Dentists fill teeth with a stiff, tooth-coloured paste that hardens under blue light. They need a small screw syringe that stores the paste and gives it in portions. The dentist turns a handle with one gloved hand and holds the body with the other until a short strand stands out of the mouth. The portion is lifted off with an instrument. Turning the handle back half a turn must stop the flow, and the handle must then stay where it is left. A cap closes the mouth between uses.

Daylight hardens the paste, so it must be kept dark. The syringe stays outside the patient's mouth, takes no needle and joins no standard part. It is kept and used at 4 to 30 °C, never sterilised, and thrown away when empty.

We need 500,000 a year. The maker is a plastics moulder whose mould cores draw straight; none can unscrew.

| Target or limit | Value |
|---|---|
| Paste given | 4 g (2 ml), within 0.2 g |
| Paste left behind when empty | at most 10% of the filling |
| Paste per turn | 0.12 to 0.17 g |
| Strand thickness | 3 to 6 mm |
| Thrust for the stiffest paste | 150 N |
| Brief overload | 300 N; nothing bursts or comes apart |
| Handle torque at 150 N | at most 0.15 N·m |
| Length, full and capped | at most 185 mm |
| Greatest width | at most 28 mm |
| Mass, filled | at most 15 g |
| Force to pull off the cap | 3 to 15 N |

## Design

## What the paste asks for

The paste weighs 2 g/ml, so the piston must sweep 2 ml. The screw pushes with 150 N, and briefly with 300 N. The same force tries to pull the barrel off the nut, so that joint is as important as the thread. Backing off must pull the piston, not just leave it behind.

## Bore against length

Stroke counts twice in the length: once in the barrel and once as thread standing out behind. Everything else takes about 57 mm. With a 2.1 mm pitch:

| Bore | Stroke | Length | Pressure at 150 N | Per turn | Result |
|---|---|---|---|---|---|
| 6.0 mm | 71 mm | 199 mm | 5.3 MPa | 0.12 g | too long |
| 6.4 mm | 63 mm | 182 mm | 4.7 MPa | 0.14 g | fits, but the longer spindle buckles at a 19% lower load |
| **6.8 mm** | **55.5 mm** | **168 mm** | **4.1 MPa** | **0.15 g** | chosen |
| 8.0 mm | 40 mm | 137 mm | 3.0 MPa | 0.21 g | too much per turn |

The 8 mm bore would need a 1.7 mm pitch. My spindle ridge is 1.6 mm wide at its root, which would leave almost no groove for the nut.

## Why the nut is a separate collar

A nut moulded into the barrel would save a piece. But the nut's opening is 4.3 mm and the outlet 5 mm, so a 6.8 mm core could leave by neither end. A separate nose would free the core, but puts a joint in the pressurised paste. I split the syringe at the rear, behind the piston, where the joint need not seal.

Glue holds poorly on polypropylene, so the joint is a press fit with a snap. The barrel's seat is 0.1 mm larger in diameter than the collar's, which removes play. Five collar fingers drop behind five barrel lugs. They point rearward and inward, so thrust presses them lengthwise and into the barrel's waist. Ribs in the collar key into slots between the lugs and carry the torque.

The fingers bend out 0.8 mm over 6.5 mm of length: 1.5 × 1 × 0.8 / 6.5² = 2.8% strain, and more at the root corners. Acetal takes that once. Their tips swing rearward as they open, so the barrel can go 0.5 mm past its working place before it meets the hub.

## One turn of thread

Without an unscrewing core, the collar gets 345 degrees of thread, formed by two pins that meet along its crest. The ridge is 1.53 mm wide where it leaves the 6 mm bore, and 18 mm long round it. At 300 N:

- shear: 300 / (1.53 × 18) = 11 MPa
- bending, with the load 0.6 mm from the bore wall: 300 × 0.6 × 6 / (18 × 1.53²) = 26 MPa

Plain acetal yields at about 65 MPa, a lubricated grade somewhat lower. The plain bore guides the spindle's crest with 0.15 mm a side.

The spindle thread has a 4 mm root, a 5.7 mm crest and flanks sloping 35 degrees, which leave a mould parted through the axis. Its lead angle is atan(2.1 / (π × 4.85)) = 7.8 degrees. It holds itself at any friction above 0.11.

That slope costs torque. In plain acetal, at a friction of 0.2, the thread would take 150 × 2.43 × tan(7.8° + 13.7°) = 0.144 N·m, and the tip 0.028 more, which is over the limit. A 1.7 mm pitch would still take 0.16 N·m, so I keep the stronger ridge. Instead, the collar is moulded in a lubricated acetal, chosen for a thread friction of at most 0.1: with 14 N of lip drag, 164 × (2.43 × tan(7.8° + 7.0°) + 0.19) = 136 N·mm. With the tip's drag the handle would only just hold at 0.05, as 2.43 × tan(7.8° − 3.5°) = 0.18 is under 0.19, which supposes a friction of 0.2 at the tip. Such grades are also weaker, so torque, holding and strength are to be tested.

## Pushing and pulling the piston

The spindle ends in a 2.5 mm radius dome that swivels in the piston, so the piston need not turn. Behind it, a 3.9 mm catch head sits just ahead of two jaws, which overlap it by 0.45 mm a side. Inside the bore the jaws can open only 0.17 mm, so they cannot let go.

Half a turn back is 1.05 mm. Thread play takes 0.37 and the catch 0.2, which leaves 0.48 mm of piston retreat.

The piston seals with a skirt 0.4 mm thick and 2.4 mm long, which the paste presses outward. A central plug fills most of the skirt's hollow. It stops at the throat, so the outlet stays open to the last portion.

## Pieces

All are injection moulded in black resin, which keeps out light. At 500,000 a year, moulding gives each piece its final form without further finishing.

| Piece | Material | What the mould asks of the shape |
|---|---|---|
| Barrel | PP | two halves round one long core, piloted at the mouth; halves free the waist and the nose's groove |
| Collar | lubricated acetal | straight pull; flutes and pockets run along the draw, and the fingers' backs are formed through the pockets |
| Spindle | PA6-GF30 | parted in the handle's plane; drafted wings, hub 4.4 mm thick |
| Piston | HDPE | parted at the lip's front edge, so no seam crosses the seal; two side cores form the jaw window |
| Cap | LDPE | straight pull; low beads strip off the core |

A steel screw is out on mass: a 4 mm rod 84 mm long weighs 8.3 g. With 4.4 g of paste, that leaves 2.3 g for the rest.

No hardware is bought. Each syringe takes 4.4 g of paste.

## Assembly from the rear forward

1. Screw the spindle into the collar from behind. Its catch head passes through the thread.
2. Snap the piston onto the head, while its jaws are free to open.
3. Slide the barrel over the piston and press it into the collar until the fingers drop.
4. Fill through the mouth under vacuum.
5. Click on the cap.

## Check against the brief

| Target | Verdict |
|---|---|
| 4 g given | met: 36.3 mm² × 55.5 mm = 2.02 ml, 4.03 g; 3.98 to 4.08 g over the bore's tolerance, within the 0.2 g allowed |
| Left behind | met: about 0.185 of 2.2 ml, 8.4%, under 10% |
| Per turn | met: 36.3 × 2.1 = 76 mm³, 0.15 g, between 0.12 and 0.17 |
| Strand | met: 5 mm outlet, between 3 and 6 |
| 150 N thrust | to be tested; see the weak spots |
| 300 N overload | to be tested |
| Torque | to be tested: 0.14 N·m with lip drag at a thread friction of 0.1, or about 6 N at each wing tip; above a friction of 0.12 it would miss |
| Length | met: 167.8 mm, limit 185 |
| Width | met: 24.6 mm over the wings, limit 28 |
| Filled mass | met: 13.5 g, limit 15 |
| Cap force | to be tested: estimated 9 N with beads that bite 0.13 mm a side. A bite of 0.15 mm could take 16 N on a dry nose at the tightest sizes, which add 0.045 mm, and would miss; the force falls with the bite, to 16 × 0.175 / 0.195 = 14.4 N |
| Half turn back stops the flow | to be tested: 0.48 mm retreat |
| Handle stays put | to be tested: on paper it only just holds at a thread friction of 0.05, with the tip's drag, which the lubricated collar relies on; if it slips, the collar needs a grade with more friction, up to 0.12 |
| Kept dark | black throughout; to be tested |
| 4 to 30 °C | to be tested at both ends: the strengths here are for room temperature, and PP softens with warmth and turns brittle towards 0 °C |

Weak spots, which stay open:

- **Barrel wall.** PP should carry only about 11 MPa for long. At a paste pressure of 4.1 MPa, a 1.4 mm tube wall would see 12.4 MPa of hoop stress, and a 7.4 mm nose 13.7 at its groove if the full pressure reached it. So the tube's wall is 1.7 mm and the nose 8.1 mm, which brings both to 10.7. That is too near a rough limit to count as met, so creep at 30 °C must be worked out, and the walls thickened if it is too great. With a blocked mouth at 300 N they reach 21 MPa, where the 7.4 mm nose would reach 27, close to yield. Hardened paste can cause that, so before release a plugged syringe must hold 300 N.
- **Piston seat.** 150 N on a 2.8 mm dome is 24 MPa, near the yield of HDPE. Solid plug backs the seat, but 300 N makes 49 MPa and may dent it. The piston needs a stronger resin, or the dome a wider face, with the torque reckoned again.
- **Spindle.** Near empty, its 4 mm core is 66 mm long and could bow at about 140 N (modulus 5 GPa). The bore catches it after 0.55 mm, and the paste's drag falls as the barrel empties. How far isn't known, so the spindle needs a stiffer resin or a thicker core, unless a sum shows that its rubbing leaves the torque within 0.15 N·m.
- **Snap joint.** The fingers bear on about 5 × 3.2 × 0.75 = 12 mm², or 25 MPa at 300 N. The corners of the barrel's waist and the collar's ribs may yield locally. First samples from every cavity should be pulled to 300 N.
- **Lip.** Moulding tolerance spreads its interference from 0.055 to 0.235 mm. The thin skirt absorbs this, with an estimated drag of up to 14 N.
- **Piston plug.** It is thick and fed through a thin arm. First samples should be cut open to look for voids.

design.py (build123d, millimetres) builds the pieces and their assembly, and ends with product, the parts list, where each made piece names the folder of its shop programs. Its other words: bodies: what moves as one, the first standing still; joins: how the copies of a body hold; joints: a tree, each at 0 in the pose drawn; holds_by: the pair that keeps a setting, or hand, or load; loose: taken away before the rest moves; flexible: thin and springy; stops: copies that meet at the end of a range; followers: pushed along until they touch; order: each copy with the way it comes from, and how far; show: about six seconds of the product at work; stands: false if it is held, hung or bolted down; comes_out: pulls right out; pushed: stays until it is moved on; yearly: how many are made in a year; spec: the ratings, loads, sizes and flows of such a product; lead: screwed in along its way; tolerances: datums, sizes and fits that matter, by piece.

FILE: design.py
"""Screw syringe for 4 g of light-curing dental composite. Each piece is built along z, which points to the mouth."""

from math import atan, degrees, radians, sin, sqrt, tan

from build123d import *


DRAFT = 1
FIT = 0.1  # a side, where the spindle's end turns in the piston
END_PLAY = 0.2  # along the axis
CORNER_R = 0.4  # inside corners
LEAD_IN = 0.4  # chamfers
SCAR_D, SCAR_H = 0.9, 0.05  # what is left where the tunnel gates of collar and cap shear off

# Thread: single start, right hand
PITCH = 2.1
CREST_D, ROOT_D = 5.7, 4
FLANK, CREST_R = 35, 0.4
THREAD_PLAY = 0.15  # a side, in the collar

# Spindle
EXPOSED = 60.8  # thread behind the collar when the syringe is full
NECK_D, RUN_OUT = 3.9, 0.8
HANDLE_BACK = 10.2  # middle of the handle, behind the thread
HANDLE_SPAN = 24.6
WING_W, WING_OFFSET, WING_R = 11.6, 4, 2.8
BEND_OUT, BEND_OUT_R = 2.6, 12  # the S of the handle's edges: distance from the axis, radius
BEND_IN, BEND_IN_R = 4, 6
HUB_W, HANDLE_EDGE_R = 9, 0.3
HUB_T, WING_T, TIP_T = 4.4, 3, 2.4
STEM_D = 2.8
HEAD_D, HEAD_L, HEAD_LAND, HEAD_RAMP = 3.9, 5, 0.8, 2.2  # the catch head passes through the collar's thread
DOME_R = 2.5  # its tip, which swivels in the piston and steadies the spindle

# Collar, which is the nut
COLLAR_D, COLLAR_L, COLLAR_R = 18.2, 15.3, 0.6
COLLAR_DRAFT = 0.6  # narrows toward its rear
FLUTES, FLUTE_R, FLUTE_DEPTH = 10, 1.3, 0.6
FLUTE_TURN = 15  # first flute, above the side
COLLAR_GATE = (12, -41)  # along, round
NUT_D, NUT_L = 8.6, 4.6  # the hub, whose bore guides the thread's crest
NUT_TURN = 345  # one turn of thread leaves a mould without an unscrewing core
POCKET_D, FRONT_T = 15, 1.6  # cored from the rear, up to the front wall
RIBS, RIB_T = 5, 1.1  # one behind every other flute
FINGER_T, FINGER_TIP_W, FINGER_ROOT_W = 1, 3.2, 3.8  # snap fingers, between the ribs

# The barrel's seat in the collar: a band, a cone down to the waist, and a tail with a lug for each finger
SEAT_D, WAIST_D, TAIL_TAPER = 11.2, 9, 3
SEAT_TIGHT = 0.1  # its interference, on the diameter
LUG_D, LUG_L, LUG_LAND = 10.6, 2.1, 0.9
KEY_W, KEY_FLARE_D, KEY_MOUTH = 1.4, 9.5, 4  # the ribs key into the slots between the lugs
OVERTRAVEL = 0.5  # lets the fingers drop in, whose tips swing rearward as they open
GATE_FLATS = 10.4  # keep the gate's stub and the seam clear of the collar

# Barrel
BARREL_D, BARREL_FRONT_D = 10.2, 10.2  # inside GATE_FLATS
BARREL_SHOWN = 57.9  # between collar and cap
BORE_D = 6.8  # no draft, so that the lip seals over the whole stroke
STROKE = 55.5  # sweeps 2 ml
NOSE_D, NOSE_L = 8.1, 7
CATCH_DEPTH, CATCH_RAMP = 0.15, 11  # groove for the cap's beads
THROAT_D, OUTLET_D, CONE_L = 5.2, 5, 1

# Piston
PISTON_D, PISTON_DRAFT, WEB_T = 6.6, 0.5, 2.2
LIP_L, LIP_T, LIP_LAND = 2.4, 0.4, 0.3  # a skirt that the paste presses outward
LIP_TIGHT = 0.1  # its interference, on the diameter
PLUG_D, PLUG_TIP_D = 4.6, 4.3  # clears the barrel's cone, and stops at the throat so that the outlet stays open
JAW_T, JAW_GAP, ARM_L = 1.4, 2.2, 4  # two jaws on springy arms close behind the catch head
JAW_GATE_AT = 2.5  # from the axis, on a jaw's rear face: the stub clears the spindle's thread and the collar's hub

# Cap
CAP_D, CAP_END_D, CAP_L = 10.4, 9.7, 15.8
CAP_END_R, CAP_RIM_R = 0.7, 0.2
GROOVES, GROOVE_R, GROOVE_DEPTH, GROOVE_FROM = 6, 0.7, 0.2, 2.8
GROOVE_TURN = -5  # first groove, above the side
CAP_GATE = (10, -28)  # along, round
CAP_WALL = 1  # closed end
CAP_PLAY, CAP_GRIP = 0.1, 0.13  # a side: the skirt clears the nose, and its beads spring over it
CAP_PRELOAD = 0.06  # left in the beads when the rim is on the shoulder
BEADS, BEAD_ARC, BEAD_AT, BEAD_W, BEAD_LAND = 3, 30, 1.3, 1.6, 0.4  # the air leaves between them

# Places along the axis, from the collar's rear face
BARREL_AT = NUT_L + OVERTRAVEL
WAIST_AT = BARREL_AT + LUG_L
SEAT_AT = COLLAR_L - FRONT_T
CAP_AT = COLLAR_L + BARREL_SHOWN
SHOULDER = CAP_AT - BARREL_AT
SOCKET_DEPTH = JAW_T + END_PLAY + HEAD_L
PISTON_L = JAW_T + ARM_L + WEB_T + LIP_L
PLUG_TIP = PISTON_L + CONE_L
PISTON_AT = CAP_AT - CONE_L - STROKE - PISTON_L
THREAD_L = EXPOSED + PISTON_AT - 2 * END_PLAY
PASTE_AT = PISTON_AT + PLUG_TIP + FIT
PASTE_L = CAP_AT + NOSE_L - PASTE_AT
AXIS_HEIGHT = HANDLE_SPAN / 2 + FIT

UP = (Align.CENTER, Align.CENTER, Align.MIN)
RIB_TURN = -90 - FLUTE_TURN
FINGER_TURN = RIB_TURN + 180 / RIBS
NUT_BORE = CREST_D + 2 * THREAD_PLAY


def slope(angle):
    return tan(radians(angle))


def seat(start=0, tight=0):
    """The seat's outline from its tail to its band, for a piece whose origin lies at start along the axis."""
    tail = max(start, NUT_L)
    corners = [(WAIST_D / 2 - (WAIST_AT - tail) * slope(TAIL_TAPER), tail), (WAIST_D / 2, WAIST_AT), (SEAT_D / 2, SEAT_AT)]
    return [(r + tight / 2, z - start) for r, z in corners]


def nose(along, out=0):
    """A point on the barrel's nose or so far outside it, from the shoulder."""
    return NOSE_D / 2 - along * slope(DRAFT) + out, along


def dome_rim(tip, play=0):
    """The rim of the spindle's domed tip, or of its seat, whose apex lies at tip."""
    ball, r = DOME_R + play, STEM_D / 2 + play
    return r, tip - ball + sqrt(ball**2 - r**2)


def flank_apex(play=0):
    """Radius at which the two flanks of the spindle's ridge would meet."""
    return CREST_D / 2 - CREST_R + (CREST_R + play) / sin(radians(FLANK))


def coils():
    """The spindle's ridge, turn by turn."""
    foot, apex = ROOT_D / 2 - FIT, flank_apex()
    half = (apex - foot) * slope(FLANK)
    with BuildSketch(Plane.XZ) as ridge:
        Polygon((foot, -half), (apex, 0), (foot, half), align=None)
        fillet(ridge.vertices().sort_by(Axis.X)[-1], CREST_R)
    turn = Solid.sweep(ridge.sketch.face(), Wire([Edge.make_helix(PITCH, PITCH, ROOT_D / 2)]), is_frenet=True)
    return [Pos(0, 0, RUN_OUT + (k - 1.5) * PITCH) * turn for k in range(int(THREAD_L / PITCH) + 3)]


def nut_helix(radius, turn=NUT_TURN):
    """The path of the collar's ridge, in the middle of its hub and in step with the spindle."""
    rise = PITCH * turn / 360
    start = (NUT_L - rise) / 2
    return Pos(0, 0, start) * Rot(0, 0, 360 * (start + EXPOSED - RUN_OUT) / PITCH) * Edge.make_helix(PITCH, rise, radius)


def nut_ridge():
    """The collar's thread, which fills the spindle's groove but for the play."""
    crest, foot = ROOT_D / 2 + THREAD_PLAY, NUT_BORE / 2 + FIT
    tip, base = (PITCH / 2 - (flank_apex(THREAD_PLAY) - r) * slope(FLANK) for r in (crest, foot))
    path = nut_helix(crest)
    outward = Vector((path @ 0).X, (path @ 0).Y)
    with BuildSketch(Plane(path @ 0, x_dir=outward, z_dir=outward.cross(Axis.Z.direction))) as ridge:
        Polygon((0, -tip), (foot - crest, -base), (foot - crest, base), (0, tip), align=None)
    return Solid.sweep(ridge.sketch.face(), Wire([path]), is_frenet=True)


def gate_scar(radius, along, turn):
    """The stub of a gate, on a wall of that radius."""
    return Rot(0, 0, -90 - turn) * Solid.make_cylinder(SCAR_D / 2, FIT + SCAR_H, Plane((radius - FIT, 0, along), z_dir=(1, 0, 0)))


def handle_plate():
    """Two wings, offset along the axis, which swell to a hub."""
    tip, rear = HANDLE_SPAN / 2, -(WING_W + WING_OFFSET) / 2
    edge = [(-tip, rear), (-BEND_OUT, rear), (BEND_IN, rear + WING_OFFSET), (tip, rear + WING_OFFSET)]
    with BuildPart() as handle:
        with BuildSketch(Plane.XZ) as outline:
            Polygon(*edge, *[(-x, -z) for x, z in edge], align=None)
            for at, radius in ((BEND_OUT, BEND_OUT_R), (BEND_IN, BEND_IN_R), (tip, WING_R)):
                fillet([v for v in outline.vertices() if abs(abs(v.X) - at) < 1e-6], radius)
        extrude(amount=HUB_T, both=True, taper=2 * DRAFT)
        with BuildSketch():
            with BuildLine():
                wing = Line((HUB_W / 2, WING_T / 2), (tip + 1, TIP_T / 2))
                Spline((0, HUB_T / 2), wing @ 0, tangents=((1, 0), wing % 0))
                Line(wing @ 1, (tip + 1, 0))
                mirror(about=Plane.YZ)
                mirror(about=Plane.XZ)
            make_face()
        extrude(amount=WING_W, both=True, mode=Mode.INTERSECT)
        rims = [e for e in handle.edges() if min(abs(v.Y) for v in e.vertices()) > 1 and abs((e @ 0 - e @ 1).Z) < WING_W / 2]
        fillet(rims, HANDLE_EDGE_R)
    return handle.part


def make_spindle():
    """Origin: the rear end of the thread."""
    clear, tip = CREST_D / 2 + RUN_OUT, EXPOSED + PISTON_AT + SOCKET_DEPTH
    head_at = tip - HEAD_L
    ridge, handle = coils(), handle_plate()
    with BuildPart() as spindle:
        with Locations((0, 0, -HANDLE_BACK)):
            Cylinder(ROOT_D / 2, HANDLE_BACK + THREAD_L + 4 * PITCH, align=UP)
        add(ridge)
        with BuildSketch(Plane.XZ):  # neck, and the thread's run-out at both ends
            Polygon((0, -HANDLE_BACK), (NECK_D / 2, -HANDLE_BACK), (NECK_D / 2, 0), (clear, 2 * RUN_OUT), (clear, THREAD_L - 2 * RUN_OUT),
                    (NECK_D / 2 - FIT, THREAD_L), (0, THREAD_L), align=None)
        revolve(axis=Axis.Z, mode=Mode.INTERSECT)
        with BuildSketch(Plane.XZ):  # stem and catch head
            with BuildLine():
                Polyline((0, tip), (0, THREAD_L), (STEM_D / 2 + END_PLAY, THREAD_L), (STEM_D / 2, THREAD_L + END_PLAY), (STEM_D / 2, head_at),
                         (HEAD_D / 2, head_at), (HEAD_D / 2, head_at + HEAD_LAND), (STEM_D / 2, head_at + HEAD_LAND + HEAD_RAMP), dome_rim(tip))
                RadiusArc((0, tip), dome_rim(tip), DOME_R)
            make_face()
        revolve(axis=Axis.Z)
        with Locations((0, 0, -HANDLE_BACK)):
            add(handle)
    return spindle.part


def finger():
    """It points rearward from the front wall, so that the thrust presses it lengthwise and into the barrel's waist."""
    tip, root = seat()[1:]
    back = root[0] + FINGER_T
    with BuildPart() as arm:
        with BuildSketch(Plane.XZ):
            Polygon(tip, (tip[0] + FINGER_T, WAIST_AT), (back - FIT, SEAT_AT - CORNER_R), (back + FIT, SEAT_AT), root, align=None)
        revolve(axis=Axis.Z)
        with BuildSketch(Plane.YZ):
            Polygon((-FINGER_TIP_W / 2, WAIST_AT), (FINGER_TIP_W / 2, WAIST_AT), (FINGER_ROOT_W / 2, SEAT_AT), (-FINGER_ROOT_W / 2, SEAT_AT), align=None)
        extrude(amount=COLLAR_D / 2, mode=Mode.INTERSECT)
    return arm.part


def make_collar():
    """A fluted shell whose ribs carry the threaded hub and grip the barrel. Origin: its rear face."""
    front, taper = COLLAR_D / 2, COLLAR_L * slope(COLLAR_DRAFT)
    arm, ridge = finger(), nut_ridge()
    with BuildPart() as collar:
        with BuildSketch(Plane.XZ) as wall:
            Polygon((NUT_BORE / 2, 0), (front - taper, 0), (front, COLLAR_L), (SEAT_D / 2 + LEAD_IN, COLLAR_L), (SEAT_D / 2, COLLAR_L - LEAD_IN),
                    *reversed(seat()), (NUT_BORE / 2, NUT_L), align=None)
            fillet(wall.vertices().sort_by(Axis.X)[-2:], COLLAR_R)
        revolve(axis=Axis.Z)
        with PolarLocations(front - taper + FLUTE_R - FLUTE_DEPTH, FLUTES, RIB_TURN):
            Cone(FLUTE_R, FLUTE_R - taper, COLLAR_L, align=UP, mode=Mode.SUBTRACT)
        with BuildSketch() as pockets:
            Circle(POCKET_D / 2)
            Circle(NUT_D / 2, mode=Mode.SUBTRACT)
            with PolarLocations(POCKET_D / 2, RIBS, RIB_TURN):
                Rectangle(POCKET_D, RIB_T, mode=Mode.SUBTRACT)
            fillet(pockets.vertices(), CORNER_R)
        extrude(amount=SEAT_AT, taper=COLLAR_DRAFT, mode=Mode.SUBTRACT)
        with PolarLocations(0, RIBS, FINGER_TURN):
            add(arm)
        add(ridge)
        add(gate_scar(front - taper + COLLAR_GATE[0] * slope(COLLAR_DRAFT), *COLLAR_GATE))
    return collar.part


def key_slots():
    """The slots between the barrel's lugs. They flare outward, and so centre on the collar's ribs as these rise into them."""
    side = [(BORE_D / 2, KEY_W / 2), (KEY_FLARE_D / 2, KEY_W / 2), (SEAT_D / 2, KEY_MOUTH / 2)]
    with BuildPart() as slots:
        with BuildSketch(), PolarLocations(0, RIBS, RIB_TURN):
            Polygon(*[(x, -y) for x, y in side], *reversed(side), align=None)
        extrude(amount=LUG_L)
    return slots.part


def make_barrel():
    """Origin: its rear face."""
    bore, band, slots = BORE_D / 2, COLLAR_L - FIT - BARREL_AT, key_slots()
    tail, waist, band_from = seat(BARREL_AT, SEAT_TIGHT)
    ramp_top = BEAD_AT + BEAD_LAND / 2 + (CAP_GRIP - CAP_PRELOAD) / slope(CATCH_RAMP)
    outside = [nose(0), nose(BEAD_AT - BEAD_W / 2), nose(BEAD_AT - BEAD_LAND, -CATCH_DEPTH), nose(ramp_top - CATCH_DEPTH / slope(CATCH_RAMP), -CATCH_DEPTH),
               nose(ramp_top), nose(NOSE_L - 3 * LEAD_IN), nose(NOSE_L, -LEAD_IN)]
    with BuildPart() as barrel:
        with BuildSketch(Plane.XZ):  # lugs
            Polygon((bore + LEAD_IN, 0), tail, (LUG_D / 2, LUG_L - LUG_LAND), (LUG_D / 2, LUG_L), (bore + LEAD_IN, LUG_L), align=None)
        revolve(axis=Axis.Z)
        add(slots, mode=Mode.SUBTRACT)
        with BuildSketch(Plane.XZ):
            Polygon((bore + LEAD_IN, 0), tail, waist, band_from, (band_from[0], band), (BARREL_D / 2, band), (BARREL_FRONT_D / 2, SHOULDER),
                    *[(r, SHOULDER + z) for r, z in outside], (OUTLET_D / 2, SHOULDER + NOSE_L), (THROAT_D / 2, SHOULDER),
                    (bore, SHOULDER - CONE_L), (bore, 3 * LEAD_IN), align=None)
        revolve(axis=Axis.Z)
        with PolarLocations(GATE_FLATS / 2, 2):
            Box(SEAT_D, SEAT_D, COLLAR_L, align=(Align.MIN, Align.CENTER, Align.MIN), mode=Mode.SUBTRACT)
    return barrel.part


def socket_room():
    """The window across the piston, between its arms."""
    with BuildPart() as socket:
        with BuildSketch(Plane.XY.offset(JAW_T)), PolarLocations(BORE_D / 4, 2):
            Trapezoid(HEAD_D + 2 * FIT + BORE_D * slope(DRAFT), BORE_D / 2, 90 - DRAFT, rotation=90)
        extrude(amount=ARM_L)
    return socket.part


def make_piston():
    """A lipped cup round a plug. Its jaws spring over the catch head, and the bore then keeps them shut. Origin: its rear face."""
    body, lip, hole = PISTON_D / 2, (BORE_D + LIP_TIGHT) / 2, STEM_D / 2 + FIT
    floor, socket = PISTON_L - LIP_L, socket_room()
    with BuildPart() as piston:
        with BuildSketch(Plane.XZ) as section:
            with BuildLine():
                Polyline(dome_rim(SOCKET_DEPTH, FIT), (hole, 2 * LEAD_IN), (hole + LEAD_IN, 0), (body - floor * slope(PISTON_DRAFT), 0), (body, floor),
                         (lip, PISTON_L - FIT - LIP_LAND), (lip, PISTON_L - FIT), (BORE_D / 2, PISTON_L), (lip - LIP_T, PISTON_L), (body - LIP_T, floor),
                         (PLUG_D / 2, floor), (PLUG_TIP_D / 2, PLUG_TIP), (0, PLUG_TIP), (0, SOCKET_DEPTH))
                RadiusArc((0, SOCKET_DEPTH), dome_rim(SOCKET_DEPTH, FIT), DOME_R + FIT)
            make_face()
            fillet(section.vertices().filter_by_position(Axis.Y, floor - FIT, floor + FIT).sort_by(Axis.X)[:2], CORNER_R / 2)
        revolve(axis=Axis.Z)
        add(socket, mode=Mode.SUBTRACT)
        Box(BORE_D, JAW_GAP, JAW_T, align=UP, mode=Mode.SUBTRACT)
    return piston.part


def make_cap():
    """A soft cup whose beads click into the nose's groove and hold its rim on the shoulder. Origin: its mouth."""
    rim, end, depth = CAP_D / 2, CAP_END_D / 2, CAP_L - CAP_WALL
    lean, crest = (rim - end) / CAP_L, nose(BEAD_AT, -CAP_GRIP)[0]
    with BuildPart() as groove:  # round-ended, and running out at the closed end
        with BuildSketch(Plane.XZ):
            SlotCenterPoint((0, CAP_L / 2), (0, 0), 2 * GROOVE_R)
            split(bisect_by=Plane.YZ)
        revolve(axis=Axis.Z)
    with BuildPart() as bead:
        with BuildSketch(Plane.XZ):
            Polygon(nose(BEAD_AT - BEAD_W / 2, CAP_PLAY), nose(BEAD_AT, CAP_PLAY + FIT), nose(BEAD_AT + BEAD_W / 2, CAP_PLAY),
                    (crest, BEAD_AT + BEAD_LAND / 2), (crest, BEAD_AT - BEAD_LAND / 2), align=None)
        revolve(axis=Axis.Z, revolution_arc=BEAD_ARC)
    with BuildPart() as cap:
        with BuildSketch(Plane.XZ) as wall:
            Polygon(nose(0, CAP_PLAY + FIT), (rim, 0), (end, CAP_L), (0, CAP_L), (0, depth), nose(depth, CAP_PLAY), nose(LEAD_IN, CAP_PLAY), align=None)
            fillet(wall.vertices().group_by(Axis.Y)[-1].sort_by(Axis.X)[-1], CAP_END_R)
            fillet(wall.vertices().sort_by(Axis.X)[-1], CAP_RIM_R)
        revolve(axis=Axis.Z)
        with PolarLocations(rim - GROOVE_FROM * lean + GROOVE_R - GROOVE_DEPTH, GROOVES, -90 - GROOVE_TURN):
            add(Pos(0, 0, GROOVE_FROM) * Rot(0, -degrees(atan(lean)), 0) * groove.part, mode=Mode.SUBTRACT)
        with PolarLocations(0, BEADS, -BEAD_ARC / 2):
            add(bead.part)
        add(gate_scar(rim - CAP_GATE[0] * lean, *CAP_GATE))
    return cap.part


def make_paste():
    """The charge from piston to mouth. Origin: its rear end."""
    with BuildPart() as paste:
        Cylinder(OUTLET_D / 2, PASTE_L, align=UP)
    return paste.part


def on_axis(along):
    return Location((along, 0, AXIS_HEIGHT), (0, 90, 0))


if __name__ == "__main__":
    assembly = Compound(children=[
        on_axis(BARREL_AT) * make_barrel(),  # Barrel-1
        on_axis(0) * make_collar(),  # Collar-1
        on_axis(-EXPOSED) * make_spindle(),  # Spindle-1
        on_axis(PISTON_AT) * make_piston(),  # Piston-1
        on_axis(CAP_AT) * make_cap(),  # Cap-1
        on_axis(PASTE_AT) * make_paste(),  # Paste-1
    ])

BLACK = "#192c31 plastic"
BAND = 0.09  # on the diameters that seal or catch
CLOSE = [-BAND / 2, BAND / 2]
AXIS = {"at": [0, 0, AXIS_HEIGHT], "axis": [1, 0, 0]}
FULL, EMPTY = -360 * (PISTON_AT - NUT_L) / PITCH, 360 * STROKE / PITCH

product = {
    "name": "Dental composite screw syringe, 4 g",
    "yearly": 500000,
    "pieces": {
        "Barrel": {"folder": "barrel", "material": "PP", "finish": BLACK},
        "Collar": {"folder": "collar", "material": "acetal (POM), lubricated", "finish": BLACK},
        "Spindle": {"folder": "spindle", "material": "PA6-GF30", "finish": BLACK},
        "Piston": {"folder": "piston", "material": "HDPE", "finish": BLACK},
        "Cap": {"folder": "cap", "material": "LDPE", "finish": BLACK, "flexible": True},
        "Paste": {"bought": "light-curing composite paste, 4 g", "material": "composite resin", "finish": "#e6d3a8 plastic", "grams": 4.4},
    },
    "bodies": {"barrel": ["Barrel-1", "Collar-1"], "spindle": ["Spindle-1"], "piston": ["Piston-1"], "paste": ["Paste-1"], "cap": ["Cap-1"]},
    "joins": [["Barrel-1", "Collar-1", "press"], ["Barrel-1", "Collar-1", "snap"], ["Piston-1", "Spindle-1", "snap"]],
    "joints": [
        {"name": "cap", "type": "slide", "on": "barrel", "moves": "cap", **AXIS, "range": [0, PASTE_L + CAP_L],
         "loose": True, "holds_by": ["Cap-1", "Barrel-1"]},
        {"name": "feed", "type": "screw", "on": "barrel", "moves": "spindle", **AXIS, "pitch": PITCH, "range": [FULL, EMPTY]},
        {"name": "swivel", "type": "hinge", "on": "spindle", "moves": "piston", **AXIS},
        # The paste flows through the cone, and is lifted off in portions
        {"name": "strand", "type": "slide", "on": "barrel", "moves": "paste", **AXIS, "range": [0, PASTE_L + FIT], "comes_out": True},
    ],
    # Backing off also sucks a little paste back into the mouth
    "followers": [{"joint": "strand", "between": ["Paste-1", "Piston-1"], "pushed": True}],
    "stops": [{"joint": "feed", "at": FULL, "between": ["Piston-1", "Collar-1"]},
              {"joint": "feed", "at": EMPTY, "between": ["Piston-1", "Barrel-1"]}],
    "order": [
        {"put": ["Collar-1"]},
        {"put": ["Spindle-1"], "from": [-1, 0, 0], "travel": 16, "lead": PITCH, "at": AXIS["at"]},
        {"put": ["Piston-1"], "from": [1, 0, 0], "travel": 12},
        {"put": ["Barrel-1"], "from": [1, 0, 0], "travel": 25},
        {"put": ["Paste-1"], "from": [1, 0, 0], "travel": 67},  # pumped in through the mouth under vacuum
        {"put": ["Cap-1"], "from": [1, 0, 0], "travel": 20},
    ],

    "show": [
        {"move": {"cap": 42}, "seconds": 1},
        {"move": {"feed": 1800, "swivel": -1800}, "seconds": 4, "steady": True},
        {"move": {"feed": 1620, "swivel": -1620}, "seconds": 1},
    ],
    "stands": False,

    "tolerances": {  # seat and lip stay tight, and the cap catches, at the worst sizes
        "Barrel": {"features": [{"at": [BORE_D / 2, 0, SHOULDER / 2], "size": CLOSE},
                                {"at": [0, (SEAT_D + SEAT_TIGHT) / 2, COLLAR_L - FRONT_T / 2 - BARREL_AT], "size": [-0.03, 0.07]},
                                {"at": [nose(NOSE_L / 2)[0], 0, SHOULDER + NOSE_L / 2], "size": CLOSE}]},
        "Collar": {"features": [{"at": [SEAT_D / 2, 0, COLLAR_L - FRONT_T / 2], "size": [-0.05, 0.05]}]},
        "Piston": {"features": [{"at": [-(BORE_D + LIP_TIGHT) / 2, 0, PISTON_L - FIT - LIP_LAND / 2], "size": [0, BAND]}]},
        "Cap": {"features": [{"at": [nose(BEAD_AT, -CAP_GRIP)[0], 0, BEAD_AT], "size": CLOSE}]},
    },
    "spec": {
        "size": [168, 18, 24.6],
        "grams": 13.5,  # filled
        "use": "hand-held, indoors",
        "celsius": [4, 30],
        "work": [{"drive": "feed", "by": "finger", "out": "strand", "travel": 55, "newtons": 150}],
        "loads": [{"on": "Piston-1", "newtons": 150, "way": [-1, 0, 0], "at": [PISTON_AT + PISTON_L, 0, AXIS_HEIGHT]},
                  {"joint": "feed", "newton_metres": 0.2}, {"in": "Barrel-1", "bar": 41}],
        "flows": [{"of": "composite paste", "bar": 41, "in": [PASTE_AT + 2, 0, AXIS_HEIGHT], "out": [CAP_AT + NOSE_L - 2, 0, AXIS_HEIGHT],
                   "open": {"cap": PASTE_L + CAP_L, "strand": PASTE_L}, "bore": 4.5}],
    },
}
